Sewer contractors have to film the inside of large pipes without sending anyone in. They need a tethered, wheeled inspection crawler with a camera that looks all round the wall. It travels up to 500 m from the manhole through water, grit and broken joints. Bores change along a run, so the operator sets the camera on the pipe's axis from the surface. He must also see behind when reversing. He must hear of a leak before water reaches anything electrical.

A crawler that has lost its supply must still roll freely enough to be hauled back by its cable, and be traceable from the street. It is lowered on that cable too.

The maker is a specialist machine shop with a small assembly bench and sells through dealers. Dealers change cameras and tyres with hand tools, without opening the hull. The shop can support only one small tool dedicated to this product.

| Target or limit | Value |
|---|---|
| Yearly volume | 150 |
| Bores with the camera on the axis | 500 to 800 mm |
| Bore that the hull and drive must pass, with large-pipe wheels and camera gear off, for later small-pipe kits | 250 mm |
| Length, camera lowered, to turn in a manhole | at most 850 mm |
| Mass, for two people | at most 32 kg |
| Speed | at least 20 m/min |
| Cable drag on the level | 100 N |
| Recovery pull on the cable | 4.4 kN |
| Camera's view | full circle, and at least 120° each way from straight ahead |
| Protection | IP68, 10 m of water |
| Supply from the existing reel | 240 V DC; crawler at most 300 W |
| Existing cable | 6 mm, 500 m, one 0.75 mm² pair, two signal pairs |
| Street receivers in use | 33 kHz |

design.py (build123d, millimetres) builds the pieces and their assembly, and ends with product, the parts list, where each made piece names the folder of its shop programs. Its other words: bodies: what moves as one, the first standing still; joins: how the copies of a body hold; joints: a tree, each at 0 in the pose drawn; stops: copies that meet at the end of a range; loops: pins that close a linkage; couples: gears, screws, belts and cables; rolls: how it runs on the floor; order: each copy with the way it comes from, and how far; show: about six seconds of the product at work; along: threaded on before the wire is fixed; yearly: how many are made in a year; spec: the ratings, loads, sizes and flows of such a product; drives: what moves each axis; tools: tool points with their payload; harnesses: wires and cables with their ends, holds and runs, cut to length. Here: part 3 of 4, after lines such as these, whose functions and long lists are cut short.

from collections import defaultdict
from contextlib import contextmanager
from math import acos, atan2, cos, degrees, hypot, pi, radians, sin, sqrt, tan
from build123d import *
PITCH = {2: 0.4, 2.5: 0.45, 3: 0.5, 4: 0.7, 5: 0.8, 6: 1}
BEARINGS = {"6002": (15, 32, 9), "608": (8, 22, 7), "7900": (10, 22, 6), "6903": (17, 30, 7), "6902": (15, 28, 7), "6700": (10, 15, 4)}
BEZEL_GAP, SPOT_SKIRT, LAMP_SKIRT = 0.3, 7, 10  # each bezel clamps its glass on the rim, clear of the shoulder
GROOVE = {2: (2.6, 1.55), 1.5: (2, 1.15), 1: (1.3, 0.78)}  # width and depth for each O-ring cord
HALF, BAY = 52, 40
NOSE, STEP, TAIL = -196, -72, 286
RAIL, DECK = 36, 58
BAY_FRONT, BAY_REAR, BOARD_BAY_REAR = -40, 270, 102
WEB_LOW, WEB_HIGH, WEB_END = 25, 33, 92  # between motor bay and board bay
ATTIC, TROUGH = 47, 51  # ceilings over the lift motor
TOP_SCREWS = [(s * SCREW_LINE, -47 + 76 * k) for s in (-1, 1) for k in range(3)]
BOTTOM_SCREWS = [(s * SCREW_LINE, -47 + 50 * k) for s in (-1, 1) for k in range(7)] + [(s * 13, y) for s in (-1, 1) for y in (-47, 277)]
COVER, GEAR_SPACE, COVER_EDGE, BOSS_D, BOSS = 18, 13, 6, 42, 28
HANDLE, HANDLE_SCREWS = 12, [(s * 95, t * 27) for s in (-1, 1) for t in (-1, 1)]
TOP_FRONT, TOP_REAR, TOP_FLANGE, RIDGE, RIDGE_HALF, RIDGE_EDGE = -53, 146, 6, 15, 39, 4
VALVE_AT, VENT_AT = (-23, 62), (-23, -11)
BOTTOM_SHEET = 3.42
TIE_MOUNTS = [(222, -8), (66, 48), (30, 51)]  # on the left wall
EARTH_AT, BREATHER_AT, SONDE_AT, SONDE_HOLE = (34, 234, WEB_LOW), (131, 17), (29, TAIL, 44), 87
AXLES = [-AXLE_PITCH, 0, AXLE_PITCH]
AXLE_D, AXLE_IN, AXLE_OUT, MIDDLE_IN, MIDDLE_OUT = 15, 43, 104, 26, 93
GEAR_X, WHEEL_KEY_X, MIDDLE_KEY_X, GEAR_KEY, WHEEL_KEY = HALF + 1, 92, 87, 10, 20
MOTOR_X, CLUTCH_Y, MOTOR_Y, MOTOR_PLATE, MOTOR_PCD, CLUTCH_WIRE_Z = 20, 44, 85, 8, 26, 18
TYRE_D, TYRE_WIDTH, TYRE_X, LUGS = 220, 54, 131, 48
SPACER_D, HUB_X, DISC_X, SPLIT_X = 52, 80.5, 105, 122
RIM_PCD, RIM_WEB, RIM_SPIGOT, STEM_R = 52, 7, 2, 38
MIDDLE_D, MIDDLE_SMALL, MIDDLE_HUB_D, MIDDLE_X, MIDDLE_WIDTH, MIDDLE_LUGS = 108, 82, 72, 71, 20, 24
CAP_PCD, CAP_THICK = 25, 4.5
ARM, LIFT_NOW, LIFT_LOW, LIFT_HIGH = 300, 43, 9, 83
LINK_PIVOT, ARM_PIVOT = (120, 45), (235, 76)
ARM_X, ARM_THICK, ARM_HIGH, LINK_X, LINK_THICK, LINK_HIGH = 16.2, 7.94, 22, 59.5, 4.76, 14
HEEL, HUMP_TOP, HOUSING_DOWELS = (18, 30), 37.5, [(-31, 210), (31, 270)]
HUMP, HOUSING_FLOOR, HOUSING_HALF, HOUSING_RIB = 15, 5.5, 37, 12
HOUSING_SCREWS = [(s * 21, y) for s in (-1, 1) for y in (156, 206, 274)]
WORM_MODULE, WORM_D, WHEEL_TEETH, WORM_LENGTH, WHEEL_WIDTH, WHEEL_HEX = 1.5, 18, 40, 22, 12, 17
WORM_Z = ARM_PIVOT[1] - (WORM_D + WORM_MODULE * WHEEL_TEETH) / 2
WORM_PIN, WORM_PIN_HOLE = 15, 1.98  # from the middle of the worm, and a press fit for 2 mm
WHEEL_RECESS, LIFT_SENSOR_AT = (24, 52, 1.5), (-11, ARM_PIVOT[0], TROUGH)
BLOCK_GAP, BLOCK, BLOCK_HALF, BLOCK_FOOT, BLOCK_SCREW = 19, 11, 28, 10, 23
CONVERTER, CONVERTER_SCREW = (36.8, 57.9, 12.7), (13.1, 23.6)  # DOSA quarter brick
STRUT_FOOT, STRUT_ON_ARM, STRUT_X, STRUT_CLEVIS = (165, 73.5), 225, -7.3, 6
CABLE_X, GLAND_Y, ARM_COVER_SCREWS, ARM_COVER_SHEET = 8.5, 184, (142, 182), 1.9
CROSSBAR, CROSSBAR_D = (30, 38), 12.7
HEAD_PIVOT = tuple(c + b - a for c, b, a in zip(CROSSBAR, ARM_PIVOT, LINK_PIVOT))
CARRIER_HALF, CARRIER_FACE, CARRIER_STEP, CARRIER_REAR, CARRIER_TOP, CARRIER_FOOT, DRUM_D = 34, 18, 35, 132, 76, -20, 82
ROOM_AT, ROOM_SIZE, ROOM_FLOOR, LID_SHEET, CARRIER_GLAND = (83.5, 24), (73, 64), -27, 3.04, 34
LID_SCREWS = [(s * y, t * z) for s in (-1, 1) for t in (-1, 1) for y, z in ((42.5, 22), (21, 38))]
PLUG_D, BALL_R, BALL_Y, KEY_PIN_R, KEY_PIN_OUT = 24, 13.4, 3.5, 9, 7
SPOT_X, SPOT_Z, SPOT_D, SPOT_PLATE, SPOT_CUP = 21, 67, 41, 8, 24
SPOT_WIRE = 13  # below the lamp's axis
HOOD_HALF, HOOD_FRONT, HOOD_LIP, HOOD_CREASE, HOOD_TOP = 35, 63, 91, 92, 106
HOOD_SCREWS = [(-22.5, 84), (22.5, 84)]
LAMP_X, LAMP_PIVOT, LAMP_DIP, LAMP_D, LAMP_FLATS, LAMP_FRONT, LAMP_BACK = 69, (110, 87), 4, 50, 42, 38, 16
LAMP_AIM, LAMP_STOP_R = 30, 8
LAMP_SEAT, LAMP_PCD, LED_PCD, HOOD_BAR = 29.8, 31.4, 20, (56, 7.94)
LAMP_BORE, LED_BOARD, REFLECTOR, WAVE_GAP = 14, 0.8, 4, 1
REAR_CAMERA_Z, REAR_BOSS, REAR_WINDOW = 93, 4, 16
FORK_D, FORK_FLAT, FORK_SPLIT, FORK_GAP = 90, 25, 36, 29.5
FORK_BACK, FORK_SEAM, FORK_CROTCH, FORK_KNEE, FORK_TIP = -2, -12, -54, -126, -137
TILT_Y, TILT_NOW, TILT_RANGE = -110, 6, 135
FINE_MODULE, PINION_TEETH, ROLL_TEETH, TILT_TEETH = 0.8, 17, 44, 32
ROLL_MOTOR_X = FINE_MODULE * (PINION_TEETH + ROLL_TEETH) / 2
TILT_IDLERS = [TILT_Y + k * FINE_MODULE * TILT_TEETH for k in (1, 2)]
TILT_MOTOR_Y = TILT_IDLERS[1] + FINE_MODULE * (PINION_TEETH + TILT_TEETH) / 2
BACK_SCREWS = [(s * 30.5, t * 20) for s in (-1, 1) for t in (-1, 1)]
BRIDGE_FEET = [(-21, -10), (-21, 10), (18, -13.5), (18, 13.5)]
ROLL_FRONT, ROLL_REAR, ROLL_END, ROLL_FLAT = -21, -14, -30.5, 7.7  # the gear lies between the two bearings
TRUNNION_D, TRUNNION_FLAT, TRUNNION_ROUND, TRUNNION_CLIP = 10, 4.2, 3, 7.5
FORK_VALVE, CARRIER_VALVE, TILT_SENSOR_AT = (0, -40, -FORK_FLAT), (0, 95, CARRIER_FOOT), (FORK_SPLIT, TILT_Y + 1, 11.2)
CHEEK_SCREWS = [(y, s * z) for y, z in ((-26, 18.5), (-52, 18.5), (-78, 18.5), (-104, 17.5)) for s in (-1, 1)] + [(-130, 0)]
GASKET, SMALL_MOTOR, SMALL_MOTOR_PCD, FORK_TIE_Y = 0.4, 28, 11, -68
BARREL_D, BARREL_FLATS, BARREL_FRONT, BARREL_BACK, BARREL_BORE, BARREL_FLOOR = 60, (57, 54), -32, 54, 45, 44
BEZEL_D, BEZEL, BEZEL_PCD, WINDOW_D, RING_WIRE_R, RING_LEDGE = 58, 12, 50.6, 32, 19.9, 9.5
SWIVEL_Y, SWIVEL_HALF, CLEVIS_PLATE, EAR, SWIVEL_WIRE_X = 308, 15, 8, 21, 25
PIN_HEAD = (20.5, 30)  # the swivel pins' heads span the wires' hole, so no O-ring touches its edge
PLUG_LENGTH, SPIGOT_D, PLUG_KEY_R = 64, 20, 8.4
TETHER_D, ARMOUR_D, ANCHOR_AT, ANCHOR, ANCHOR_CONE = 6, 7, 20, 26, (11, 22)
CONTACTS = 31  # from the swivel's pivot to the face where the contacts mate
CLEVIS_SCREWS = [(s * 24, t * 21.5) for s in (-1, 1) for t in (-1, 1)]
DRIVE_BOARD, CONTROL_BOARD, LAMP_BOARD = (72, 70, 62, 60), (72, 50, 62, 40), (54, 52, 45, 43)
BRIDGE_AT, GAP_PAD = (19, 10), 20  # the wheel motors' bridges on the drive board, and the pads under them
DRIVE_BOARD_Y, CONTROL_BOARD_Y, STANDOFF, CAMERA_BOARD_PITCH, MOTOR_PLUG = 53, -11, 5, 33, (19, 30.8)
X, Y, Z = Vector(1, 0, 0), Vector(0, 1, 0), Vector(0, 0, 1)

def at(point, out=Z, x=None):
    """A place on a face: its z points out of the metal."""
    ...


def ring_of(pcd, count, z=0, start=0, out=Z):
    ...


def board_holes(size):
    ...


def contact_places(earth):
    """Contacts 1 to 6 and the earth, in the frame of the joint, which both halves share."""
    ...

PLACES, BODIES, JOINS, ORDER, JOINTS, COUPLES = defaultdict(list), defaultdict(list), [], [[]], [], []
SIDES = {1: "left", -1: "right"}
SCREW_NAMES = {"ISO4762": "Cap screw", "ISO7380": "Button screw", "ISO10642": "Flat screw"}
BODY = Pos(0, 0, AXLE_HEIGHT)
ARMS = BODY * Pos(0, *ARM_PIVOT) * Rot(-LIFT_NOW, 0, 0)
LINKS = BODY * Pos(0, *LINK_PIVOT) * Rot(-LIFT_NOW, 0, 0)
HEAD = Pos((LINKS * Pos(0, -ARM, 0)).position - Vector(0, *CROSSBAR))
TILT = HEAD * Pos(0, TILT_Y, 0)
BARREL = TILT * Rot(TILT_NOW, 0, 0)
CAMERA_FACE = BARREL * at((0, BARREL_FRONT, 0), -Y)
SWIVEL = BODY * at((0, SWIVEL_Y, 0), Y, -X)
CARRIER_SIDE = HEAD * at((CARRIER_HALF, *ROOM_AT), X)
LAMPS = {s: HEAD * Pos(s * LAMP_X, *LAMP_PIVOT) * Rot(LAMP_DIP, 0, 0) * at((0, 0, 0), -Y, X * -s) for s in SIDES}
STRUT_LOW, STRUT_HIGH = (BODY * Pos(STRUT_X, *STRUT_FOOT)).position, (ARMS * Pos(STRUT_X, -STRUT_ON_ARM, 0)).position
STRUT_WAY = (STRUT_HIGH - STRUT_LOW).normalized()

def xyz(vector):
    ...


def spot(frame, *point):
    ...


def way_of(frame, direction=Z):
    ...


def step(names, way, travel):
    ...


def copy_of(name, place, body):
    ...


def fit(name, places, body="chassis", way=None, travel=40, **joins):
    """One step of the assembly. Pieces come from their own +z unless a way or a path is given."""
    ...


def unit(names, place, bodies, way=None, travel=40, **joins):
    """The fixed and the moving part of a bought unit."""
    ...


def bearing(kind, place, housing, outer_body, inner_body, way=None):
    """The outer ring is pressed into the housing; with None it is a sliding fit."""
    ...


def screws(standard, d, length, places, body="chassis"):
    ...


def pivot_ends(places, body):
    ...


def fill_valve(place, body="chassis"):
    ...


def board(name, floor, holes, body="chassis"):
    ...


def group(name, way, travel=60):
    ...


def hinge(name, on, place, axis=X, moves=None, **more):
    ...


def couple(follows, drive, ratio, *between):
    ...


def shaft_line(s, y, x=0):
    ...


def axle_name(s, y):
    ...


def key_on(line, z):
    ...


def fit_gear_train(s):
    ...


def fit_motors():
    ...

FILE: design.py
def fit_lift_drive():
    middle = BODY * Pos(0, ARM_PIVOT[0], WORM_Z)
    turn = Rot(0, 0, -LIFT_NOW * WHEEL_TEETH)
    worm, front = middle * at((0, 0, 0), -Y, Z) * turn, middle * at((0, -BLOCK_GAP - BLOCK, 0), Y, -X)
    rear = middle * at((0, BLOCK_GAP + BLOCK, 0), -Y)
    fit("Angle sensor", BODY * at(LIFT_SENSOR_AT, -Z, Y), travel=100, glue="Chassis-1")
    with group("worm unit", -Z, 100):  # the blocks are pushed together as they are screwed down, which preloads the bearings
        fit("Worm block", front)
        step([copy_of("Lift motor", front, "chassis"), copy_of("Lift motor shaft", worm * at((0, 0, BLOCK_GAP + BLOCK), -Z), "worm")], -Y, 30)
        screws("ISO4762", 2.5, 6, [front * p for p in ring_of(15.6, 4, BLOCK - 9.1, 45)])
        with group("worm with bearings", Y):  # a split plate in each neck of the worm backs the outer ring as it goes into its block
            fit("Worm", worm, "worm")
            for n, (face, way) in enumerate(((front, -Y), (rear, Y)), 1):
                JOINS.append([bearing("7900", face * Pos(0, 0, BLOCK - 6), f"Worm block-{n}", "chassis", "worm", way), "Worm-1", "press"])
        fit("Worm pin", worm * at((-6, 0, WORM_PIN), X), "worm", travel=14, press="Worm-1")
        fit("Worm block", rear, way=Y)
    under = BODY * at((0, ARM_PIVOT[0], WEB_LOW - BLOCK_FOOT), -Z)
    corners = lambda x, y, z: [under * Pos(s * x, t * y, z) for s in SIDES for t in SIDES]
    fit("Heat plate", under * Pos(0, 0, -BLOCK_FOOT), travel=70)  # with thermal paste on both faces
    screws("ISO4762", 5, 20, corners(BLOCK_SCREW, BLOCK_GAP + BLOCK / 2, 0) + [under * Pos(s * BLOCK_SCREW, 0) for s in SIDES])
    fit("Earth lock washer", BODY * at(EARTH_AT, -Z), travel=70)
    fit("Earth screw", BODY * at(EARTH_AT, -Z) * Pos(0, 0, 0.8), travel=70)
    fit_motors()
    fit("Converter", under, travel=60)
    fit("Board spacer", corners(*CONVERTER_SCREW, CONVERTER[2]))
    fit("Inlet board", under * Pos(0, 0, CONVERTER[2] + STANDOFF))
    screws("ISO4762", 3, 25, corners(*CONVERTER_SCREW, CONVERTER[2] + STANDOFF + 1.6))
    fit("Dowel pin", [BODY * Pos(*p, DECK - 4) for p in HOUSING_DOWELS], press="Chassis-1")
    shaft = ARMS * at((0, 0, 0), X, -Z)
    with group("lift housing", Z):
        fit("Lift housing", BODY * Pos(0, 0, DECK))
        with group("worm wheel", -Z, 80):
            fit("Worm wheel", shaft, "arms")
            fit("Lift magnet", shaft * Pos(0, 0, -WHEEL_WIDTH / 2), "arms", -X, glue="Worm wheel-1")
        fit("Lift shaft", shaft, "arms", travel=60)
        for s, side in SIDES.items():
            with group(f"{side} lift bush", X * s):
                fit("Lift bush", ARMS * at((s * HUMP, 0, 0), X * s), press="Lift housing-1")
                fit("Lift shaft seal", ARMS * at((s * (HUMP - 2), 0, 0), X * s))
        fit("Cable gland", BODY * Pos(CABLE_X, GLAND_Y, DECK + HOUSING_FLOOR))
        fit("Lift housing seal", BODY * Pos(0, 0, DECK), way=-Z)
    screws("ISO7380", 4, 10, [BODY * Pos(*p, DECK + HOUSING_FLOOR) for p in HOUSING_SCREWS])
    # The worm locks itself; at the ends the links lie on their rests or the arms' heels on the housing, and the motor's clutch slips
    hinge("lift", "chassis", ARMS, -X, "arms", range=[LIFT_LOW - LIFT_NOW, LIFT_HIGH - LIFT_NOW])
    hinge("worm", "chassis", middle, Y)
    couple("worm", "lift", WHEEL_TEETH, "Worm-1", "Worm wheel-1")


def fit_lift():
    arm = lambda x: ARMS * at((x, 0, 0), -X, -Y)
    pin = ARMS * at((-ARM_X, -STRUT_ON_ARM, 0), X)
    with group("gas strut", STRUT_WAY, 30):
        step([copy_of("Strut rod", at(STRUT_LOW, STRUT_WAY), "strut rod"), copy_of("Strut cylinder", at(STRUT_HIGH, -STRUT_WAY), "strut")], STRUT_WAY, 30)
        fit("Strut bush", at(STRUT_LOW - X * 2.5, X), "strut rod", press="Strut rod-1")
        fit("Strut bush", at(STRUT_HIGH - X * 2.5, X), "strut", press="Strut cylinder-1")
    foot = at(STRUT_LOW + X * STRUT_CLEVIS, -X)
    fit("Strut foot pin", foot, way=X, travel=17)
    fit("Strut clip", foot * Pos(0, 0, 2 * STRUT_CLEVIS + 0.22), way=-Y, travel=15)
    with group("right arm", -X):
        fit("Lift arm", arm(-ARM_X), "arms")
        fit("Strut pin", pin, "arms", press="Lift arm-1")
        fit("Head pin", ARMS * at((0, -ARM, 0), X), "arms")
        pivot_ends([ARMS * at((-ARM_X - ARM_THICK, -ARM, 0), -X)], "arms")
    fit("Strut clip", pin * Pos(0, 0, ARM_X + STRUT_X + 2.72), "arms", way_of(pin, -X), 15)
    with group("carrier", X):
        fit("Carrier", HEAD, "head")
        for s in SIDES:
            fit("Pivot bush", HEAD * at((s * HUMP, *HEAD_PIVOT), X * s), "head", press="Carrier-1")
        fit("Crossbar", HEAD * at((0, *CROSSBAR), X), "head", travel=110, glue="Carrier-1")
        fit("Cable gland", HEAD * at((CABLE_X, CARRIER_REAR, CARRIER_GLAND), Y), "head")
        fill_valve(HEAD * at(CARRIER_VALVE, -Z), "head")
    fit("Lift arm", arm(ARM_X + ARM_THICK), "arms", X)
    pivot_ends([ARMS * at((s * (ARM_X + ARM_THICK), y, 0), X * s) for s, y in ((1, -ARM), (1, 0), (-1, 0))], "arms")
    top = ARMS * Pos(0, 0, ARM_HIGH / 2 + ARM_COVER_SHEET)
    fit("Arm cover", ARMS * Pos(0, 0, ARM_HIGH / 2), "arms")
    fit("Cable clip", [top * Pos(CABLE_X, -y) for y in ARM_COVER_SCREWS], "arms")
    screws("ISO7380", 3, 8, [top * Pos(s * (ARM_X + ARM_THICK / 2), -y, 1.2 * (s > 0)) for s in SIDES for y in ARM_COVER_SCREWS], "arms")
    hinge("head", "arms", HEAD * Pos(0, *HEAD_PIVOT))
    hinge("strut rod", "chassis", Pos(STRUT_LOW))
    JOINTS.append({"name": "strut", "type": "slide", "on": "strut rod", "moves": "strut", "at": xyz(STRUT_LOW + STRUT_WAY * 100), "axis": xyz(STRUT_WAY), "range": [-28, 50]})


def fit_link(s):
    body, end = f"{SIDES[s]} link", LINK_X + LINK_THICK + 0.2
    out = lambda x, y=0: LINKS * at((s * x, y, 0), X * s)
    fit("Link stud", out(HALF))
    with group(body, X * s):
        link = fit("Lift link", LINKS * at((s * LINK_X, 0, 0), X * s, -Y), body)
        fit("Pivot bush", [LINKS * at((s * LINK_X, y, 0), X * -s) for y in (0, -ARM)], body, press=link)
    fit("Pivot washer", out(end))
    screws("ISO7380", 5, 25, out(end + 1.2))
    pivot_ends([out(end, -ARM)], "head")
    hinge(body, "chassis", out(LINK_X), -X)


def fit_lamps():
    plate = HEAD * at((0, CARRIER_STEP, SPOT_Z), -Y)
    board("Lamp board", CARRIER_SIDE * Pos(0, 0, ROOM_FLOOR - CARRIER_HALF), board_holes(LAMP_BOARD), "head")
    with group("spot plate", -Y):
        fit("Spot plate", plate, "head")
        for z, way in ((0.3, Y), (SPOT_PLATE - 0.3, -Y)):
            fit("Spot wire seal", [plate * Pos(s * SPOT_X, -SPOT_WIRE, z) for s in SIDES], "head", way)
    for s in SIDES:
        cup = plate * Pos(s * SPOT_X, 0, SPOT_PLATE)
        mouth = cup * Pos(0, 0, SPOT_CUP)
        name = fit("Spot cup", cup, "head")
        fit("Bonded seal", [cup * p for p in ring_of(18, 2, 4)], "head")
        screws("ISO4762", 3, 20, [cup * p for p in ring_of(18, 2, 5)], "head")
        fit("Spot wire bush", plate * Pos(s * SPOT_X, -SPOT_WIRE), "head", press=name)
        fit("Lampholder", cup * Pos(0, 0, 4), "head", glue=name)
        fit("Spot bulb", mouth * Pos(0, 0, -0.5), "head")
        fit("Spot glass seal", mouth * Pos(0, 0, -GROOVE[1][1] / 2), "head")
        fit("Spot glass", mouth, "head")
        fit("Spot bezel", mouth, "head")
    with group("upper lamps", Z):
        fit("Lamp housing", HEAD, "head")
        fit("Rear camera", HEAD * at((0, CARRIER_REAR - 13, REAR_CAMERA_Z), Y), "head", glue="Lamp housing-1")
        fit("Rear window", HEAD * at((0, CARRIER_REAR + REAR_BOSS - 2, REAR_CAMERA_Z), Y), "head", glue="Lamp housing-1")
        fit("Hood bar", HEAD * at((0, HOOD_FRONT + 10, CARRIER_TOP + 8.5), -Y), "head", glue="Lamp housing-1")
        for s, side in SIDES.items():
            body, lamp, pivot = f"{side} lamp", LAMPS[s], HEAD * at((s * HOOD_HALF, *LAMP_PIVOT), X * s, Z)
            fit("Lamp stop pin", [pivot * Pos(0, t * LAMP_STOP_R, -3) for t in SIDES], "head", press="Lamp housing-1")
            with group(body, X * s):
                shell = fit("Lamp shell", lamp, body)
                fit("Lamp pivot", pivot, body, X * -s, press=shell)
                fit("Lamp pivot seal", pivot * Pos(0, 0, -2.5), body, X * -s)
                fit("LED board", lamp * Pos(0, 0, LAMP_SEAT), body)  # on thermal paste
                fit("Reflector", lamp * Pos(0, 0, LAMP_SEAT + LED_BOARD), body)
                screws("ISO4762", 2, 10, [lamp * p for p in ring_of(LAMP_PCD, 4, LAMP_SEAT + LED_BOARD + REFLECTOR)], body)
                fit("Lamp glass seal", lamp * Pos(0, 0, LAMP_FRONT - GROOVE[1][1] / 2), body)
                fit("Lamp glass", lamp * Pos(0, 0, LAMP_FRONT), body)
                fit("Lamp bezel", lamp * Pos(0, 0, LAMP_FRONT), body)
            washer = fit("Wave washer", pivot * Pos(0, 0, -5 - WAVE_GAP / 2), body, [X * -5 * s, Z * -30])
            fit("Lamp clip", pivot * Pos(0, 0, -6 - WAVE_GAP), body, -Z, 25)
            hinge(body, "head", pivot, range=[-LAMP_AIM, LAMP_AIM], holds_by=[washer, "Lamp housing-1"])
        fit("Lamp housing seal", HEAD * Pos(0, 0, CARRIER_TOP), "head", -Z)
    screws("ISO4762", 4, 20, [HEAD * Pos(*p, HOOD_TOP - 16) for p in HOOD_SCREWS], "head")


def close_carrier():
    fit("Carrier seal", CARRIER_SIDE * Rot(180, 0, 0), "head", [X * 4, Z * -90])
    fit("Carrier lid", CARRIER_SIDE, "head", [X * 3, Z * -90])
    screws("ISO10642", 3, 8, [CARRIER_SIDE * Pos(*p, LID_SHEET) for p in LID_SCREWS], "head")


def fit_camera_socket(axis):
    # The socket goes onto the camera first, then its balls and ring, and the camera goes into the carrier with them
    with group("camera socket", Y):
        fit("Camera socket", axis, "head")
        fit("Key pin", axis * Pos(KEY_PIN_R, 0, 24 - KEY_PIN_OUT), "head", press="Camera socket-1")
        fit("Contact socket", axis * at((0, 0, 24), -Z), "head", Y, glue="Camera socket-1")
    for place in ring_of(2 * BALL_R, 4, BALL_Y, 45):
        fit("Lock ball", axis * place, "head", way_of(axis, place.position - Z * BALL_Y).normalized(), 50)
    fit("Lock ring", axis, "head")
    fit("Camera socket seal", axis * Pos(0, 0, 32.4), "head")


def fit_camera():
    axis, bridge = HEAD * at((0, 0, 0), Y, Z), HEAD * at((0, ROLL_REAR + 1, 0), -Y)
    motor_screws = lambda motor: screws("ISO10642", 2, 6, [motor * p for p in ring_of(SMALL_MOTOR_PCD, 2, 3, 90)], "fork")
    with group("camera", -Y):
        fit("Fork", HEAD, "fork")
        fit("Tie mount", HEAD * at((FORK_SPLIT, FORK_TIE_Y, 0), X), "fork", glue="Fork-1")
        fit("Angle sensor", HEAD * at(TILT_SENSOR_AT, X), "fork", glue="Fork-1")
        fit("Fork wire bush", HEAD * at((FORK_SPLIT - 5, TILT_MOTOR_Y - 2, 11), X), "fork", press="Fork-1")
        motor = HEAD * at((3 - FORK_SPLIT, TILT_MOTOR_Y, 0), -X)
        unit(["Camera motor", "Camera motor shaft"], motor, ["fork", "tilt motor"], [X * 9, Y * 45])
        motor_screws(motor)
        with group("barrel", -Y, 100):
            fit("Barrel", BARREL, "barrel")
            board("Camera board", BARREL * at((0, BARREL_FLOOR, 0), -Y), [(0, s * CAMERA_BOARD_PITCH / 2) for s in SIDES], "barrel")
        for s, name, frame in ((-1, "Tilt trunnion", TILT), (1, "Hollow trunnion", BARREL)):
            side = at((s * BARREL_FLATS[0] / 2, 0, 0), X * s)
            with group(name.lower(), X * s):
                stub = fit(name, frame * side, "barrel")
                JOINS.append([bearing("6700", TILT * at((s * (FORK_SPLIT - 4), 0, 0), X * s), "Fork-1", "fork", "barrel", X * -s), stub, "press"])
                for z in (2.1, -1.5):
                    fit("Trunnion seal", frame * side * Pos(0, 0, z), "barrel", X * -s)
            fit("Trunnion clip", BARREL * side * Pos(0, 0, -TRUNNION_CLIP - 1.02), "barrel", way_of(CAMERA_FACE), 50)
        fit("Tilt magnet", BARREL * at((FORK_SPLIT + 0.3, 0, 0), X), "barrel", glue="Hollow trunnion-1")
        unit(["Tilt slip ring", "Tilt slip ring rotor"], TILT * at((FORK_SPLIT - 16, 0, 0), X), ["barrel", "fork"], [X * -20, way_of(CAMERA_FACE) * 45], glue="Hollow trunnion-1")
        hinge("rotate", "head", HEAD * Pos(0, FORK_SEAM, 0), Y, "fork", range=[-180, 180])  # it has no stop, and the slip ring lets it run on
        hinge("tilt", "fork", TILT, X, "barrel", range=[-TILT_RANGE - TILT_NOW, TILT_RANGE - TILT_NOW])
        driver = "tilt", "Tilt trunnion-1"
        for n, y in enumerate(TILT_IDLERS, 1):
            place, body = HEAD * at((-FORK_SPLIT, y, 0), -X), f"tilt idler {n}"
            fit("Tilt idler pin", place * Pos(0, 0, -3.8), "fork", press="Fork-1")
            gear = fit("Tilt idler", place * Rot(0, 0, n % 2 * 180 / TILT_TEETH), body)
            hinge(body, "fork", place)
            couple(body, driver[0], -1, gear, driver[1])
            driver = body, gear
        hinge("tilt motor", "fork", motor)
        pinion = fit("Camera pinion", motor * Pos(0, 0, 3.6), "tilt motor", glue="Camera motor shaft-1")
        couple("tilt motor", driver[0], -TILT_TEETH / PINION_TEETH, pinion, driver[1])
        fit("Fork gasket", HEAD * at((0, FORK_SEAM - GASKET - 0.05, 0), Y), "fork")
        with group("rotation unit", Y):
            fit("Fork back", HEAD, "fork")
            fit("Camera seal", axis * at((0, 0, FORK_BACK), -Z), "fork", Y, press="Fork back-1")
            ring = bearing("6903", axis * Pos(0, 0, ROLL_REAR), "Fork back-1", "fork", "head", -Y)
            fit("Camera axle", axis, "head", press=ring)
            fit("Camera plug seal", axis * Pos(0, 0, 13.3), "head")
            unit(["Slip ring", "Slip ring rotor"], axis * at((0, 0, ROLL_END + 16), -Z), ["head", "fork"], glue="Camera axle-1")
            fit("Contact plug", axis * Pos(0, 0, 24), "head", glue="Camera axle-1")
            fit("Roll gear", axis * at((0, 0, ROLL_REAR), -Z), "head")
            with group("roll bridge", -Y):
                fit("Roll bridge", bridge, "fork")
                JOINS.append([bearing("6902", bridge * Pos(0, 0, 8), "Roll bridge-1", "fork", "head", Y), "Camera axle-1", "press"])
                motor = bridge * at((ROLL_MOTOR_X, 0, 9), -Z)
                unit(["Camera motor", "Camera motor shaft"], motor, ["fork", "roll motor"], -Y)
                motor_screws(motor)
                fit("Camera pinion", motor * Pos(0, 0, 3.8), "roll motor", glue="Camera motor shaft-2")
            screws("ISO4762", 3, 14, [bridge * Pos(*p, 9) for p in BRIDGE_FEET], "fork")
            fit("Axle circlip", axis * Pos(0, 0, ROLL_FRONT - 8.05), "head", -Y)
        hinge("roll motor", "fork", motor, Y)
        couple("roll motor", "rotate", ROLL_TEETH / PINION_TEETH, "Camera pinion-2", "Roll gear-1")
        screws("ISO4762", 3, 12, [HEAD * at((x, FORK_BACK - 3.5, z), Y) for x, z in BACK_SCREWS], "fork")
        for side in (HEAD, HEAD * Rot(0, 180, 0)):
            fit("Cheek gasket", side * Pos(FORK_SPLIT - 0.05, 0, 0), "fork", way_of(side, X))
            fit("Fork cheek", side, "fork", way_of(side, X))
            screws("ISO4762", 2, 6, [side * at((FORK_SPLIT + GASKET + 2.5, *p), X) for p in CHEEK_SCREWS], "fork")
        with group("camera front", way_of(CAMERA_FACE)):
            fit("Camera bezel", CAMERA_FACE, "barrel")
            fit("Bezel seal", CAMERA_FACE * Pos(0, 0, -2.1), "barrel", -way_of(CAMERA_FACE))
            fit("Zoom module", CAMERA_FACE * Pos(0, 0, -4), "barrel", -way_of(CAMERA_FACE))
            screws("ISO4762", 2, 10, [CAMERA_FACE * p for p in ring_of(24, 2, 2)], "barrel")
            fit("Camera window", CAMERA_FACE * Pos(0, 0, BEZEL - 3), "barrel", glue="Camera bezel-1")
            fit("Ring wire bush", CAMERA_FACE * Pos(0, RING_WIRE_R, -4), "barrel", press="Camera bezel-1")  # potted round its wires, so a cracked ring floods nothing else
            fit("LED ring", CAMERA_FACE * Pos(0, 0, 4.5), "barrel", glue="Camera bezel-1")
            fit("Light ring", CAMERA_FACE * Pos(0, 0, RING_LEDGE), "barrel", glue="Camera bezel-1")
        screws("ISO4762", 2, 10, [CAMERA_FACE * p for p in ring_of(BEZEL_PCD, 4, 6, 45)], "barrel")
        fill_valve(HEAD * at(FORK_VALVE, -Z), "fork")
        fit_camera_socket(axis)


def fit_swivel():
    with group("swivel", Y):
        fit("Clevis", BODY * Pos(0, TAIL, 0))
        fit("Clevis seal", BODY * at((SWIVEL_WIRE_X, TAIL + 0.3, 0), -Y))
        fit("Swivel", SWIVEL, "swivel")
        fit("Key pin", SWIVEL * Pos(PLUG_KEY_R, 0, CONTACTS - 7), "swivel", press="Swivel-1")
        for s, side in SIDES.items():
            with group(f"{side} swivel pin", X * s):
                pin = BODY * at((0, SWIVEL_Y, 0), X * s, -Y)
                fit("Swivel pin", pin)
                for z in (17.8, 11.8):
                    fit("Swivel seal", pin * Pos(0, 0, z), way=X * -s)
        fit("Swivel wire bush", BODY * at((SWIVEL_WIRE_X, TAIL, 0), Y), way=-Y, press="Clevis-1")  # it keeps the left pin's hole in line
        fit("Swivel contacts", SWIVEL * Pos(0, 0, CONTACTS), "swivel", glue="Swivel-1")
    screws("ISO4762", 6, 16, [BODY * at((x, TAIL + CLEVIS_PLATE, z), Y) for x, z in CLEVIS_SCREWS])
    hinge("swivel", "chassis", SWIVEL, range=[0, 90])


def close_swivel():
    """The caps go in once the wires are through."""
    for s in SIDES:
        ear = BODY * at((s * (SWIVEL_HALF + EAR), SWIVEL_Y, 0), X * s)
        fit("Swivel cap seal", ear * Pos(0, 0, -0.45))
        fit("Swivel cap", ear)
    fit("Nut friction ring", SWIVEL * Pos(0, 0, CONTACTS - 2), "swivel")
    plug = SWIVEL * Pos(0, 0, CONTACTS)
    with group("cable plug", Y):
        fit("Cable plug", plug, "swivel")
        fit("Cable plug seal", plug * Pos(0, 0, 9.3), "swivel", -Y)
        with group("tether anchor", -Y):
            fit("Tether anchor", plug * Pos(0, 0, ANCHOR_AT), "swivel", glue="Cable plug-1")
            ORDER[-1].append({"put": [copy_of("Potting", plug * Pos(0, 0, ANCHOR_AT), "swivel")], "in_place": "poured"})
            JOINS.append(["Potting-1", "Tether anchor-1", "glue"])
        fit("Tether contacts", plug * at((0, 0, 0), -Z), "swivel", glue="Cable plug-1")
    fit("Plug nut", plug, "swivel", travel=80)

def fit_board_bay():
    fit("Gap pad", [BODY * Pos(s * BRIDGE_AT[0], DRIVE_BOARD_Y + BRIDGE_AT[1], WEB_HIGH) for s in SIDES], glue="Chassis-1")
    board("Drive board", BODY * Pos(0, DRIVE_BOARD_Y, WEB_HIGH), board_holes(DRIVE_BOARD))
    board("Control board", BODY * Pos(0, CONTROL_BOARD_Y, WEB_HIGH), board_holes(CONTROL_BOARD))
    for y, z in TIE_MOUNTS:
        fit("Tie mount", BODY * at((BAY, y, z), -X), way=[X * -1, Z * (50 if z > WEB_HIGH else -50)], glue="Chassis-1")


def close_board_bay():
    with group("top cover", [Z * 12, X * 110]):
        fit("Top cover", BODY * Pos(0, 0, DECK))
        fit("Top cover seal", BODY * Pos(0, 0, DECK), way=-Z)
        fill_valve(BODY * Pos(*VALVE_AT, DECK + RIDGE))
        fit("Vent seal", BODY * Pos(*VENT_AT, DECK + RIDGE - 0.3))
        fit("Vent plug", BODY * Pos(*VENT_AT, DECK + RIDGE) * Rot(0, 0, 90))
    screws("ISO7380", 4, 12, [BODY * Pos(*p, DECK + TOP_FLANGE - 2.5) for p in TOP_SCREWS])


def close_belly():
    belly = BODY * at((0, 0, -RAIL), -Z, -X)
    fit("Bottom cover seal", BODY * Pos(0, 0, -RAIL), way=-Z)
    fit("Bottom cover", belly)
    screws("ISO10642", 4, 10, [belly * Pos(*p, BOTTOM_SHEET) for p in BOTTOM_SCREWS])


def fit_wheels(s):
    line, body = shaft_line(s, 0), axle_name(s, 0)
    face = MIDDLE_X + MIDDLE_WIDTH
    fit("Handle", BODY * at((s * (HALF + COVER), 0, 0), X * s, Y * s))
    screws("ISO4762", 5, 20, [BODY * at((s * (HALF + COVER + HANDLE), y, z), X * s) for y, z in HANDLE_SCREWS])
    fit("Middle key", key_on(line, MIDDLE_KEY_X), body, travel=8)
    with group(f"{SIDES[s]} middle wheel", X * s):
        hub = fit("Middle hub", line * Pos(0, 0, MIDDLE_X), body)
        fit("Middle tyre", line * Pos(0, 0, MIDDLE_X), body, overmould=hub)
        fit("Grit excluder", line * Pos(0, 0, HALF + BOSS), body, X * -s)
        fit("Wheel cap", line * Pos(0, 0, face), body)
        screws("ISO10642", 4, 12, [line * p for p in ring_of(CAP_PCD, 3, face + CAP_THICK, 60)], body)
    screws("ISO7380", 6, 12, line * Pos(0, 0, face + CAP_THICK), body)
    for y in AXLES[::2]:
        line, body = shaft_line(s, y), axle_name(s, y)
        fit("Wheel key", key_on(line, WHEEL_KEY_X), body, travel=8)
        with group(body, X * s):
            fit("Wheel hub", line * Pos(0, 0, HUB_X), body)
            fit("Grit excluder", line * Pos(0, 0, HALF + BOSS), body, X * -s)
            fit("Hub sleeve", line * Pos(0, 0, AXLE_OUT), body)
            fit("Tyre", line * Pos(0, 0, TYRE_X), body)
            fit("Outer rim", line * Pos(0, 0, SPLIT_X), body)
            screws("ISO4762", 6, 16, [line * p for p in ring_of(RIM_PCD, 4, SPLIT_X + RIM_WEB, 45)], body)
        fit("Wheel washer", line * Pos(0, 0, SPLIT_X + RIM_WEB), body)
        screws("ISO4762", 6, 35, line * Pos(0, 0, SPLIT_X + RIM_WEB + 1.6), body)


fit("Chassis", BODY)
fit("Sonde", BODY * at(SONDE_AT, Y))
for sign in SIDES:
    fit_gear_train(sign)
fit_lift_drive()
fit_swivel()
fit_board_bay()
close_swivel()
fit_lift()
fit_link(-1)
fit_lamps()
fit_camera()
close_carrier()
close_board_bay()
fit_link(1)
close_belly()
for sign in SIDES:
    fit_wheels(sign)


def copies(name, piece):
    return [place * piece for place in PLACES[name]]


# 240 V, 1.5 A: surface unit - tether - swivel - inlet board (2 A fuse, series diode, buffer capacitor and bleeder) - converter
#     the surface unit is isolated, trips at 2 A or on earth leakage, and its emergency stop cuts this rail, so that the clutches open
#     500 m of tether are 26 ohm: the peak load of 293 W arrives at 202 V, and a short draws 9 A
#     the tether's six wires are three twisted pairs (power, CAN, video); its screen earths the chassis
# 24 V, 11 A: converter - drive board J1
#     wheel motors, 3.1 A and 4 A peak, with encoders: J2, J3, a 6 A bridge each
#     lift motor, 0.8 A, with encoder: J4, a 3.6 A bridge; clutches, 0.25 A each, and sonde: J5, J6, J9, a 1 A fuse
# 24 V, 2.5 A fuse: drive board J7 - control board (inclinometer, pressure, balanced video driver) - lift cable - lamp board (pressure)
#     spot lamps, 0.42 A each: J3, J4; LED lamps, 0.14 A each: J5, J6; a switch for each pair
# 24 V, 1 A fuse: lamp board J2 - camera contacts - two slip rings - camera board (pressure, gravity for the angle of rotation)
#     rotation and tilt motors, 0.1 A: J1, a bridge each; LED ring, 0.09 A: J3
# 12 V, 1 A: on the lamp board for the rear camera (J7), on the camera board for the zoom module (J2)
# 3.3 V: on each board for its controller, CAN transceiver, encoders and sensors; lift and tilt have absolute sensors behind their slip clutches

BUS = [("+24V", "red"), ("GND", "black"), ("CAN_H", "white"), ("CAN_L", "blue"), ("VIDEO", "yellow"), ("GND", "grey")]


def points(frame, *places):
    return [spot(frame, *place) for place in places]


def socket(name, number, **more):
    return {"board": name if "-" in name else f"{name}-1", "ref": f"J{number}", **more}


def leads(copy, frame, place, out, row=X, by="lead", **more):
    return {"on": copy, "by": by, "at": spot(frame, *place), "out": xyz(way_of(frame, out)), "row": xyz(way_of(frame, row)), **more}


def contact_leads(copy, joint, side, earth=False, by="lead"):
    """The back of one half of a connector; side is the way along the joint's z on which it lies."""
    pins = {str(n): spot(joint * p, 0, 0, 9 * side) for n, p in enumerate(contact_places(earth), 1)}
    return leads(copy, joint, (0, 0, 9 * side), Z * side, pins=pins, by=by)


def ring_leads(copy, face):
    """The twelve numbered leads at one end of a slip ring."""
    return leads(copy, face, (0, 0, 0), Z, pins={str(n): spot(face * p) for n, p in enumerate(ring_of(3, 12), 1)})


def hold(frame, place, along, **more):
    return {"at": spot(frame, *place), "along": xyz(way_of(frame, along)), **more}


def tie(n):
    return hold(BODY, (BAY - 4.9, *TIE_MOUNTS[n - 1]), Y, tie=f"Tie mount-{n}")


def wires(a, b, cores, first=1):
    """Cores (net, gauge, colour, amps) from a's pins, counted from first, to b's."""
    return [[net, f"{a}.{first + k}", f"{b}.{k + 1}", f"AWG{gauge} PTFE {colour}", amps] for k, (net, gauge, colour, amps) in enumerate(cores)]


def bus(gauge, amps, plus="+24V", video="VIDEO"):
    return [({"+24V": plus, "VIDEO": video}.get(net, net), gauge, colour, amps if k < 2 else 0.05) for k, (net, colour) in enumerate(BUS)]


def pair(plus, minus, gauge, amps):
    return [(plus, gauge, "red", amps), (minus, gauge, "black", amps)]


def supply_pair(plus, a, b):
    """a and b: the live and the return pin at each end."""
    return [[net, start, end, f"AWG22 PTFE 600 V {colour}", 1.5] for net, colour, start, end in zip((plus, "RETURN"), ("red", "black"), a, b)]


def angle_leads(net):
    return [(name, 30, colour, 0.02) for name, colour in (("+3V3", "brown"), (net, "white"), ("GND", "grey"))]


def lead_harness(name, after, plug, end, length, route, cores, **cover):
    return {"name": name, "after": after, "ends": {"a": plug, "b": end}, "runs": [{"via": ["a", length, *route, "b"], **cover}], "wires": wires("a", "b", cores)}


def ceiling_harness(name, plug, end, place, route, cores, **cover):
    """A long lead, stuck to the hull before the motors go in."""
    return {**lead_harness(name, "Angle sensor-1", plug, end, route[0], route[1:], cores, **cover), "holds": {"dab": hold(BODY, place, Y, by="glue", on="Chassis-1")}}


def tether():
    joint = SWIVEL * Pos(0, 0, CONTACTS)
    signals = [*BUS[2:4], ("VIDEO_P", "yellow"), ("VIDEO_N", "grey")]
    cores = [("+240V", "red", 1.5), ("RETURN", "black", 1.5), *[(net, f"{colour} 0.14 mm2", 0.05) for net, colour in signals], ("GND", "green-yellow", 0)]
    outside = {
        "name": "Tether", "after": "@tether anchor",
        "ends": {"plug": contact_leads("Tether contacts-1", joint, 1, True, "solder"),
                 "reel": {"by": "open", "at": [-40, 780, 3.5], "out": [0.6, -0.8, 0], "body": "swivel"}},
        "holds": {"grip": hold(joint, (0, 0, ANCHOR_AT + ANCHOR_CONE[1] / 2), Z, by="Potting-1", after="Tether contacts-1"), "armour": hold(Pos(), (15, 573, 55), Vector(0, 0.9, -0.44))},
        "runs": [["plug", 21, "grip"], {"via": ["grip", 214, "armour"], "cover": "grey braid"}, ["armour", 228, "reel"]],  # steel armour, and 500 m to the reel
        "cables": [{"kind": "2x0.75 + 4x0.14 orange screened robot cable, three twisted pairs, drain wire and aramid", "d": TETHER_D, "from": "plug", "to": "reel",
                    "cores": [[net, str(n), str(n), colour, amps] for n, (net, colour, amps) in enumerate(cores, 1)]}],
    }
    inside = {
        "name": "Supply", "after": "Control board-1",
        "ends": {"swivel": contact_leads("Swivel contacts-1", joint, -1, True), "control": socket("Control board", 2, fitted_in_place=True),
                 "inlet": socket("Inlet board", 1, fitted_in_place=True), "earth": leads("Earth screw-1", BODY * Pos(0, 0, -0.8), EARTH_AT, Y, -Z, "ring M4")},
        "holds": {"fork": hold(BODY, (SWIVEL_WIRE_X, 258, -2), Y), "tie": tie(1), "wall": tie(2)},
        "runs": [{"via": ["swivel", 96, *points(BODY, (1, SWIVEL_Y + 3, 0), (8, SWIVEL_Y, 0), (20, SWIVEL_Y, 0), (SWIVEL_WIRE_X, SWIVEL_Y - 6, 0),
                                                (SWIVEL_WIRE_X, BAY_REAR, 0)), "fork"], "cover": "braid"},
                 ["fork", 47, *points(BODY, (22, 242, -22)), "inlet"], ["fork", 33, "earth"],
                 {"via": ["fork", 39, "tie", 175, *points(BODY, (34, 196, 15), (28, 160, 28), (30, 100, 41)), "wall",
                          78, *points(BODY, (26, 32, 52), (19, 10, 58)), "control"], "cover": "twisted"}],
        "wires": supply_pair("+240V", ("swivel.1", "swivel.2"), ("inlet.1", "inlet.3"))  # all that runs beside the supply is insulated for its voltage
        + wires("swivel", "control", [(net, 28, f"600 V {colour}", 0.05) for net, colour in (*signals, ("GND", "brown"))], 3)
        + wires("swivel", "earth", [("GND", 22, "600 V green-yellow", 0)], 7),
    }
    feed = {
        "name": "Converter feed", "after": "Inlet board-1",
        "ends": {"inlet": socket("Inlet board", 2), "converter": leads("Converter-1", BODY, (-CONVERTER[0] / 2, 250, 8), -X, Y)},
        "runs": [["inlet", 57, *points(BODY, (-20, 245, -20), (-29, 248, -4)), "converter"]],
        "wires": supply_pair("+240V_FUSED", ("inlet.1", "inlet.4"), ("converter.1", "converter.2")),
    }
    return [outside, inside, feed]


def chassis_harnesses():
    after, drive = "Control board-1", lambda n: socket("Drive board", n, keyed="label")
    power = [("+24V", 20, "red", 5)] * 2 + [("GND", 20, "black", 5)] * 2
    found = [
        lead_harness("Power", after, drive(1), leads("Converter-1", BODY, (0, 206, 9.5), -Y), 140, points(BODY, (0, 104, 36), (0, 106, 20), (0, 125, 16), (0, 185, 15)), power),
        lead_harness("Board link", after, drive(7), socket("Control board", 1), 30, points(BODY, (0, 16, 60)), bus(24, 1.7, plus="+24V_FUSED>+24V")[:4]),
        lead_harness("Lift motor", after, drive(4), leads("Lift motor-1", BODY, (-7, 109, 40), -Y, Z), 80, points(BODY, (-2, 56, 58), (-8, 80, 54), (-9, 97, 47)),
                     pair("LIFT_M1", "LIFT_M2", 26, 0.8) + [(net, 28, colour, 0.02) for net, colour in (("+3V3", "brown"), ("GND", "grey"), ("LIFT_A", "white"), ("LIFT_B", "blue"))]),
        ceiling_harness("Lift sensor", socket("Drive board", 8, fitted_in_place=True), leads("Angle sensor-1", BODY * Pos(LIFT_SENSOR_AT), (0, -5, -1.5), -Y, pitch=1), (-13.5, 120, TROUGH - 1),
                        [100, *points(BODY, (-26, 70, 54), (-16, 100, 47)), "dab", 111], angle_leads("LIFT_ANGLE")),
        ceiling_harness("Sonde", socket("Drive board", 9, fitted_in_place=True, keyed="label"), leads("Sonde-1", BODY * Pos(SONDE_AT), (0, -8, 0), -Y), (19, 135, ATTIC - 1.3),
                        [103, *points(BODY, (16, 80, 54), (15, 104, 44)), "dab", 146, *points(BODY, (19, 160, 40), (27, 190, 42), (SONDE_AT[0], 205, SONDE_AT[2]))],
                        pair("+24V_CLUTCH", "SONDE_LOW", 28, 0.03), cover="braid"),
    ]
    for n, (s, side) in enumerate(SIDES.items(), 1):
        net = side.upper()
        cores = [(f"{net}_M1", 22, "red", 3.1), ("+3V3", 28, "brown", 0.02), (f"{net}_M2", 22, "black", 3.1), (f"{net}_A", 28, "white", 0.02), ("GND", 28, "grey", 0.02), (f"{net}_B", 28, "blue", 0.02)]
        found += [
            lead_harness(f"{side.title()} motor", after, drive(1 + n), leads(f"Drive motor-{n}", BODY, (s * MOTOR_X, 191, 15), Z), 118, points(BODY, (s * 20, 115, 38), (s * 21, 178, 29)), cores),
            lead_harness(f"{side.title()} clutch", after, drive(4 + n), leads(f"Clutch-{n}", BODY, (s * 7.3, 58, 12.7), (Z - X * s).normalized(), Y), 138,
                         points(BODY, (s * 25, 50, 57), (s * 11, 78, 52), (s * 9, 94, 44), (s * 7, 96, 27), (s * 1.5, 88, CLUTCH_WIRE_Z), (s * 1.5, 70, CLUTCH_WIRE_Z)), pair("+24V_CLUTCH", "CLUTCH_LOW", 26, 0.25), cover="braid"),
        ]
    return found


def lift_cable():
    clip = lambda y, n: hold(ARMS, (CABLE_X, -y, ARM_HIGH / 2 + ARM_COVER_SHEET + 3.4), Y, by=f"Cable clip-{n}")
    cores = bus(26, 1.6)
    return {
        "name": "Lift cable", "after": "Lamp board-1",
        "ends": {"control": socket("Control board", 3, fitted_in_place=True), "lamps": socket("Lamp board", 1, fitted_in_place=True),
                 "low": hold(BODY, (CABLE_X, GLAND_Y, DECK - 1), Z, by="strip"), "high": hold(HEAD, (CABLE_X, CARRIER_REAR - 9, CARRIER_GLAND), Y, by="strip", body="head")},
        "holds": {"deck": hold(BODY, (CABLE_X, GLAND_Y, DECK + 12), Z, by="Cable gland-1"), "clip1": clip(ARM_COVER_SCREWS[0], 1), "clip2": clip(ARM_COVER_SCREWS[1], 2),
                  "carrier": hold(HEAD, (CABLE_X, CARRIER_REAR + 6, CARRIER_GLAND), Y, by="Cable gland-2"), "wall": tie(3)},
        "runs": [{"via": ["control", 58, *points(BODY, (20, 0, 60)), "wall",
                          180, *points(BODY, (32, 66, 54), (28, 104, 44), (27, 165, 43), (21, 182, 47), (13, GLAND_Y, 49)), "low"], "cover": "ties"},
                 ["low", 13, "deck", 170, "clip1", 40, "clip2", 145, "carrier", 15, "high"], ["high", 35, *points(HEAD, (6, 110, 30)), "lamps"]],
        "wires": wires("control", "low", cores) + wires("high", "lamps", cores),
        "cables": [{"kind": "6x0.14 robot cable", "d": 5, "from": "low", "to": "high", "cores": [[net, str(n), str(n), colour, amps] for n, (net, _, colour, amps) in enumerate(cores, 1)]}],
    }


def lamp_harnesses():
    wire_z, hole_y = SPOT_Z - SPOT_WIRE, LAMP_PIVOT[0] - 6
    plug = lambda n, **more: socket("Lamp board", n, fitted_in_place=True, keyed="label", **more)
    riser = lambda x, y: [(x - 3, hole_y + y - 4, 49), (x, hole_y + y, 58), (x, hole_y + y, CARRIER_TOP)]
    found = [
        lead_harness("Rear camera", "@upper lamps", plug(7), leads("Rear camera-1", HEAD, (0, CARRIER_REAR - 13, REAR_CAMERA_Z), -Y), 72,
                     points(HEAD, *riser(0, 3), (0, hole_y + 5, 90)), pair("+12V", "GND", 28, 0.05) + [("REAR_VIDEO", 28, "yellow", 0.02)]),
    ]
    for n, (s, side) in enumerate(SIDES.items(), 1):
        found += [
            lead_harness(f"{side.title()} spot", f"Lampholder-{n}", plug(2 + n), leads(f"Lampholder-{n}", HEAD, (s * SPOT_X, 18.2, SPOT_Z - 5), -Z), 85 + 7 * s,
                         points(HEAD, (s * 7 - 1, 61, 42), (s * 17, 60, 52), (s * SPOT_X, 52, wire_z), (s * SPOT_X, 23, wire_z)), pair("+24V", "SPOT_LOW", 26, 0.42), cover="braid"),
            lead_harness(f"{side.title()} lamp", f"Lamp pivot-{n}", plug(4 + n, after="@upper lamps"), socket(f"LED board-{n}", 1), 170 + 5 * s,
                         points(HEAD, *riser(s * 3, 0), (s * 12, *LAMP_PIVOT), (s * 25, *LAMP_PIVOT), (s * 58, *LAMP_PIVOT)) + points(LAMPS[s], (-3, 2, -2), (-3, -3, 5), (0, 0, 14)),
                         pair("+24V_LED", "LED_LOW", 28, 0.14)),
        ]
    return found


def camera_harnesses():
    feed = bus(28, 0.4, plus="+24V_CAMERA", video="FRONT_VIDEO")
    wall_y, joint = TILT_MOTOR_Y - 2, HEAD * at((0, 24, 0), Y, Z)
    through, motors, angle = bus(30, 0.4, video="FRONT_VIDEO"), [pair(f"{name}_M1", f"{name}_M2", 30, 0.1) for name in ("ROLL", "TILT")], angle_leads("TILT_ANGLE")
    return [
        lead_harness("Camera feed", "@camera", socket("Lamp board", 2), contact_leads("Contact socket-1", joint, 1), 65, points(HEAD, (3, 70, 3), (0, 50, 0)), feed),
        lead_harness("Camera axle", "Slip ring-1", contact_leads("Contact plug-1", joint, -1, by="solder"),
                     leads("Slip ring-1", HEAD, (0, ROLL_END + 16, 0), Y), 77,
                     points(HEAD, *[(3.8 * cos(k * pi / 2), 11 - k, 3.8 * sin(k * pi / 2)) for k in range(11)]), feed),
        {"name": "Fork", "after": "Tilt slip ring-1",
         "ends": {"pivot": ring_leads("Tilt slip ring rotor-1", TILT * at((FORK_SPLIT, 0, 0), X)),
                  "ring": leads("Slip ring rotor-1", HEAD, (0, ROLL_END - 2, 0), -Y, Z, "solder", pitch=0.8), "angle": leads("Angle sensor-2", HEAD * Pos(TILT_SENSOR_AT), (1.5, 5, 0), Y, Z, "solder", pitch=1),
                  "roll": leads("Camera motor-2", HEAD, (ROLL_MOTOR_X - 7.5, -46, 0), -X, Y, "solder"), "tilt": leads("Camera motor-1", HEAD, (-5, TILT_MOTOR_Y - 3, 0), X, Y, "solder")},
         "holds": {"room": hold(HEAD, (12, wall_y, 11), X), "arm": hold(HEAD, (FORK_SPLIT + 4.9, FORK_TIE_Y, 0), Y, tie="Tie mount-4")},
         "runs": [["pivot", 50, *points(TILT, (40.5, 6, 0)), "arm"], ["angle", 45, "arm"],
                  {"via": ["arm", 55, *points(HEAD, (38.5, wall_y - 6, 9), (33, wall_y, 11)), "room"], "cover": "braid"},
                  ["room", 50, *points(HEAD, (0, -47, 13), (-10, -40, 12)), "ring"], ["room", 45, *points(HEAD, (4, -47, 3), (8, -46, -12)), "roll"], ["room", 23, "tilt"]],
         "wires": wires("pivot", "ring", through) + wires("pivot", "roll", motors[0], 7) + wires("pivot", "tilt", motors[1], 9) + wires("pivot", "angle", angle[:2], 11)
         + [["GND", "pivot.6", "angle.3", "AWG30 PTFE grey", 0.02]]},
        lead_harness("Barrel", "Camera board-1", socket("Camera board", 1), ring_leads("Tilt slip ring-1", BARREL * at((FORK_SPLIT - 16, 0, 0), -X)), 52,
                     points(BARREL, (16, 20, 8), (17.5, 8, 9), (16.5, 2, 4)), through + motors[0] + motors[1] + angle[:2]),
        lead_harness("Zoom module", "Camera board-1", socket("Camera board", 2), leads("Zoom module-1", BARREL, (5, 14, 8), Y, by="JST GH 5"), 125,
                     points(BARREL, (-12, 24, -8), (2, 24, -14), (11, 22, -6), (0, 19, 0), (-9, 19, -9), (2, 19, -13), (9, 25, 0)),
                     pair("+12V", "GND", 30, 0.2) + [(net, 30, colour, 0.02) for net, colour in (("FRONT_VIDEO", "yellow"), ("ZOOM_TX", "white"), ("ZOOM_RX", "blue"))]),
        lead_harness("LED ring", "Camera board-1", socket("Camera board", 3), socket("LED ring", 1, out=xyz(-way_of(CAMERA_FACE))), 115,
                     points(BARREL, (-16, 22, 4), (-17, 14, -6), (-18, 2, 2), (-10, -2, 17), (0, -10, 18.5), (0, BARREL_FRONT + 5, RING_WIRE_R)), pair("+24V", "RING_LOW", 30, 0.09)),
    ]


HARNESSES = [*tether(), *chassis_harnesses(), lift_cable(), *lamp_harnesses(), *camera_harnesses()]

# ---------------------------------------------------------------- list of pieces


def thread(male, d, pitch, start, end):
    point = lambda p: list(p) if isinstance(p, tuple) else [0, 0, p]
    return {"male": male, "d": d, "pitch": pitch, "from": point(start), "to": point(end)}


def face_threads(places, d):
    return [thread(False, d, PITCH[d], tuple(p.position), tuple(p.position - Z * (2 * d + 0.5))) for p in places]


def bought(name, material, finish, grams=None, **more):
    return {"bought": name, "material": material, "finish": finish, **({"grams": grams} if grams else {}), **more}


def rubber(name):
    return bought(name, "rubber NBR", "black rubber")


def steel(name, grams=None, grade=304, **more):
    return bought(name, f"stainless steel {grade}", "stainless steel", grams, **more)


MADE = {
    ("aluminium 6061-T6", "#9c9188 nickel"): ["Chassis", "Side cover", "Top cover", "Lift housing", "Carrier", "Carrier lid"],
    ("aluminium 6061-T6", "nickel"): ["Lamp housing", "Spot plate", "Spot cup", "Spot bezel", "Lamp shell", "Lamp bezel", "Handle"],
    ("aluminium 6061-T6", "chrome"): ["Fork", "Fork cheek", "Fork back", "Barrel", "Camera bezel"],
    ("aluminium 6061-T6", "polished aluminium"): ["Reflector"],
    ("aluminium 6061-T6", "aluminium"): ["Wheel hub", "Outer rim", "Middle hub", "Motor plate", "Clutch block", "Worm block", "Roll bridge", "Heat plate"],
    ("stainless steel 303", "stainless steel"): ["Idler pin"],
    ("case-hardening steel 16MnCr5", "steel"): ["Worm"],
    ("stainless steel 316", "stainless steel"): ["Valve cap", "Vent plug", "Link rest", "Hub sleeve", "Wheel cap",
        "Link stud", "Crossbar", "Head pin", "Strut pin", "Strut foot pin", "Camera socket", "Lock ring", "Lamp pivot", "Camera axle", "Tilt trunnion",
        "Hollow trunnion", "Clevis", "Swivel", "Swivel pin", "Swivel cap", "Cable plug", "Tether anchor", "Plug nut"],
    ("stainless steel 420", "stainless steel"): ["Axle", "Middle axle", "Axle gear", "Idler", "Lift shaft"],
    ("stainless steel 304", "stainless steel"): ["Bottom cover", "Lift arm", "Arm cover", "Lift link"],
    ("phosphor bronze", "bronze"): ["Lift bush"],
    ("brass C360", "brass"): ["Roll gear", "Camera pinion", "Tilt idler", "Hood bar"],
    ("acrylic", "clear"): ["Light ring"],
    ("rubber NR", "black rubber"): ["Middle tyre"],
    ("rubber NBR", "black rubber"): ["Cheek gasket", "Fork gasket"],
    ("FR4", "green"): ["Drive board", "Control board", "Lamp board", "Camera board", "Inlet board"],
    ("FR4", "white"): ["LED board", "LED ring"],
}
THREADS = {
    "Top cover": [thread(False, 10, 1, (*p, RIDGE), (*p, RIDGE - 6)) for p in (VALVE_AT, VENT_AT)],
    "Vent plug": [thread(True, 10, 1, -1.5, -5)],
    "Carrier": [thread(False, 30, 1, (0, CARRIER_FACE, 0), (0, CARRIER_FACE + 12, 0))],
    "Camera socket": [thread(True, 30, 1, 9, 28)],
    "Lock ring": [thread(False, 30, 1, 14, 7)],
    "Spot cup": [thread(True, 38, 1, SPOT_CUP, SPOT_CUP - 5)],
    "Spot bezel": [thread(False, 38, 1, -SPOT_SKIRT, -1.5)],
    "Lamp shell": [thread(True, 44, 1, LAMP_FRONT, LAMP_FRONT - 8)],
    "Lamp bezel": [thread(False, 44, 1, -LAMP_SKIRT, -1.5)],
    "Swivel": [thread(True, 26, 1.5, CONTACTS + 12, CONTACTS - 1)],
    "Clevis": [thread(False, 16, 1, *[(s * (SWIVEL_HALF + EAR - deep), SWIVEL_Y - TAIL, 0) for deep in (0.9, 7)]) for s in SIDES],
    "Swivel cap": [thread(True, 16, 1, -2.1, PIN_HEAD[1] - SWIVEL_HALF - EAR)],
    "Plug nut": [thread(False, 26, 1.5, 0, 11)],
}
DRIVE_FACE, LIFT_FACE, SMALL_FACE = ring_of(MOTOR_PCD, 4, 0, 45), ring_of(15.6, 4, 0, 45), ring_of(SMALL_MOTOR_PCD, 2, 0, 90)
DRIVE_MOTOR = "DC motor 24 V 75 W with 66:1 planetary gearbox, keyed 8 mm shaft and Hall encoder"
CLUTCH = "electromagnetic tooth clutch 24 V 6 W, 8 N m"
LIFT_MOTOR = "DC motor 24 V 20 W with 103:1 planetary gearbox, slip clutch, cross-drilled shaft and Hall encoder"
CAMERA_MOTOR = "DC motor 24 V 2 W with 540:1 gearbox and slip clutch"
STRUT = "gas strut 6/15, stroke 80, 150 N"
SLIP_RING, TILT_SLIP_RING = (f"capsule slip ring, {ways} ways, 1 A" for ways in (6, 12))
BOUGHT = {
    **{name: steel(name.replace(word, standard)) for name in PLACES for standard, word in SCREW_NAMES.items() if name.startswith(word)},
    **{f"Bearing {kind} {ring}": {"bought": f"BEARING {kind}"} for kind in BEARINGS for ring in ("outer", "inner")},
    **{f"Bearing 6700 {ring}": steel("thin ball bearing 6700, 10 x 15 x 4") for ring in ("outer", "inner")},
    **{f"Bearing 7900 {ring}": bought("angular contact ball bearing 7900 A, 10 x 22 x 6", "bearing steel 100Cr6", "steel") for ring in ("outer", "inner")},
    "Set screw M3x3": {"bought": "ISO4026 M3x3"},
    "Worm pin": {"bought": "ISO2338 2x12"},
    "Dowel pin": steel("ISO2338 4x8"),
    "Earth screw": steel("ISO4762 M4x8"),
    "Earth lock washer": steel("serrated lock washer DIN 6798 A 4.3"),
    "Needle bush": bought("drawn cup needle roller bush HK 1210, 12 x 16 x 10", "bearing steel 100Cr6", "steel", 5),
    "Bonded seal": steel("bonded sealing washer M3 with NBR lip"),
    "Spot wire bush": bought("insulating bush 4.4 x 5 x 12", "PA6", "white plastic"),
    "Motor wire bush": bought("insulating bush 8 x 9 x 8", "PA6", "white plastic"),
    "Clutch wire bush": bought("insulating bush 8 x 9 x 16", "PA6", "white plastic"),
    "Swivel wire bush": bought("insulating bush 6.2 x 7 x 18", "PA6", "white plastic"),
    "Ring wire bush": bought("insulating bush 2.1 x 2.6 x 5", "PA6", "white plastic"),
    "Fork wire bush": bought("insulating bush 5.7 x 6.5 x 5", "PA6", "white plastic"),
    "Board spacer": bought("spacer sleeve 3.2 x 6 x 5", "brass C360", "brass"),
    "Breather": bought("press-in vent 4 x 5 with PTFE membrane", "PA6", "black plastic"),
    "Gap pad": bought("self-adhesive thermal gap pad 20 x 20 x 5.5, 5 W/mK", "silicone", "grey rubber"),
    "Lamp stop pin": steel("ISO2338 3x5"),
    "Key pin": steel("ISO2338 3x14"),
    "Tilt idler pin": {"bought": "ISO2338 4x8"},
    "Bevel clip": {"bought": "DIN6799 9"},
    "Lamp clip": {"bought": "DIN6799 8"},
    "Trunnion clip": {"bought": "DIN6799 8"},
    "Strut clip": steel("DIN6799 5"),
    "Wave washer": bought("wave spring washer 10.5 x 15.8 x 0.2, 1.4 high, 36 N at 1.0", "stainless spring steel 301", "stainless steel", flexible=True),
    "Wheel washer": steel("ISO7089 M6"),
    "Lock ball": steel("BALL 5"),
    "Axle circlip": steel("circlip DIN 471 15 x 1", flexible=True),
    "Pivot washer": steel("large washer DIN 9021 5.3"),
    "Shim": steel("shim washer 15 x 20 x 1"),
    "Gear key": bought("parallel key DIN 6885 B 5 x 5 x 10", "steel C45", "steel"),
    "Wheel key": steel("parallel key DIN 6885 A 5 x 5 x 20", grade=316),
    "Middle key": steel("parallel key DIN 6885 B 5 x 5 x 8", grade=316),
    "Inner seal": rubber("rotary lip seal 15 x 21 x 3"),
    "Axle seal": rubber("rotary pressure lip seal 15 x 24 x 5, two opposed lips, 3 bar"),
    "Grit excluder": rubber("V-ring seal VA 32"),
    "Camera seal": rubber("rotary pressure lip seal 20 x 26 x 4, two opposed lips, 10 bar"),
    "Lift shaft seal": {"bought": "ORING 15x1.5"},
    "Cable plug seal": {"bought": "ORING 17.5x1.5"},
    "Swivel cap seal": {"bought": "ORING 16.5x1.2"},
    "Camera socket seal": {"bought": "ORING 24x1.5"},
    "Nut friction ring": {"bought": "ORING 24x1.5"},
    "Swivel seal": {"bought": "ORING 10x1.2"},
    "Vent seal": {"bought": "ORING 10x1.2"},
    "Spot wire seal": {"bought": "ORING 6x1"},
    "Spot glass seal": {"bought": "ORING 33x1"},
    "Lamp glass seal": {"bought": "ORING 39x1"},
    "Lamp pivot seal": {"bought": "ORING 8.4x1"},
    "Trunnion seal": {"bought": "ORING 8.4x1"},
    "Clevis seal": {"bought": "ORING 10x1.2"},
    "Camera plug seal": {"bought": "ORING 20.8x2"},
    "Bezel seal": {"bought": "ORING 43.4x1"},
    "Side cover seal": rubber("O-ring 237 x 2 NBR"),
    "Top cover seal": rubber("O-ring 139 x 2 NBR"),
    "Bottom cover seal": rubber("O-ring 243 x 2 NBR"),
    "Lift housing seal": rubber("O-ring 77 x 2 NBR"),
    "Carrier seal": rubber("O-ring 85 x 1.5 NBR"),
    "Lamp housing seal": rubber("O-ring 59 x 1.5 NBR"),
    "Pivot bush": bought("polymer flange bush 10 x 12 x 5", "acetal (POM)", "dark grey plastic"),
    "Strut bush": bought("polymer plain bush 6 x 8 x 5", "acetal (POM)", "dark grey plastic"),
    "Potting": bought("epoxy potting resin, filled with the tether's aramid", "resin", "black plastic"),
    "Worm wheel": bought("throated worm wheel, module 1.5, 40 teeth, right hand, with 17 mm hexagon bore", "phosphor bronze", "bronze"),
    "Angle sensor": bought("potted off-axis Hall angle sensor 3.3 V, with leads", "PBT-GF30", "black plastic"),
    "Lift magnet": bought("diametric ring magnet 40 x 51.8 x 1.5", "sintered steel", "nickel"),
    "Tilt magnet": bought("diametric ring magnet 11.6 x 16 x 1.5", "sintered steel", "nickel"),
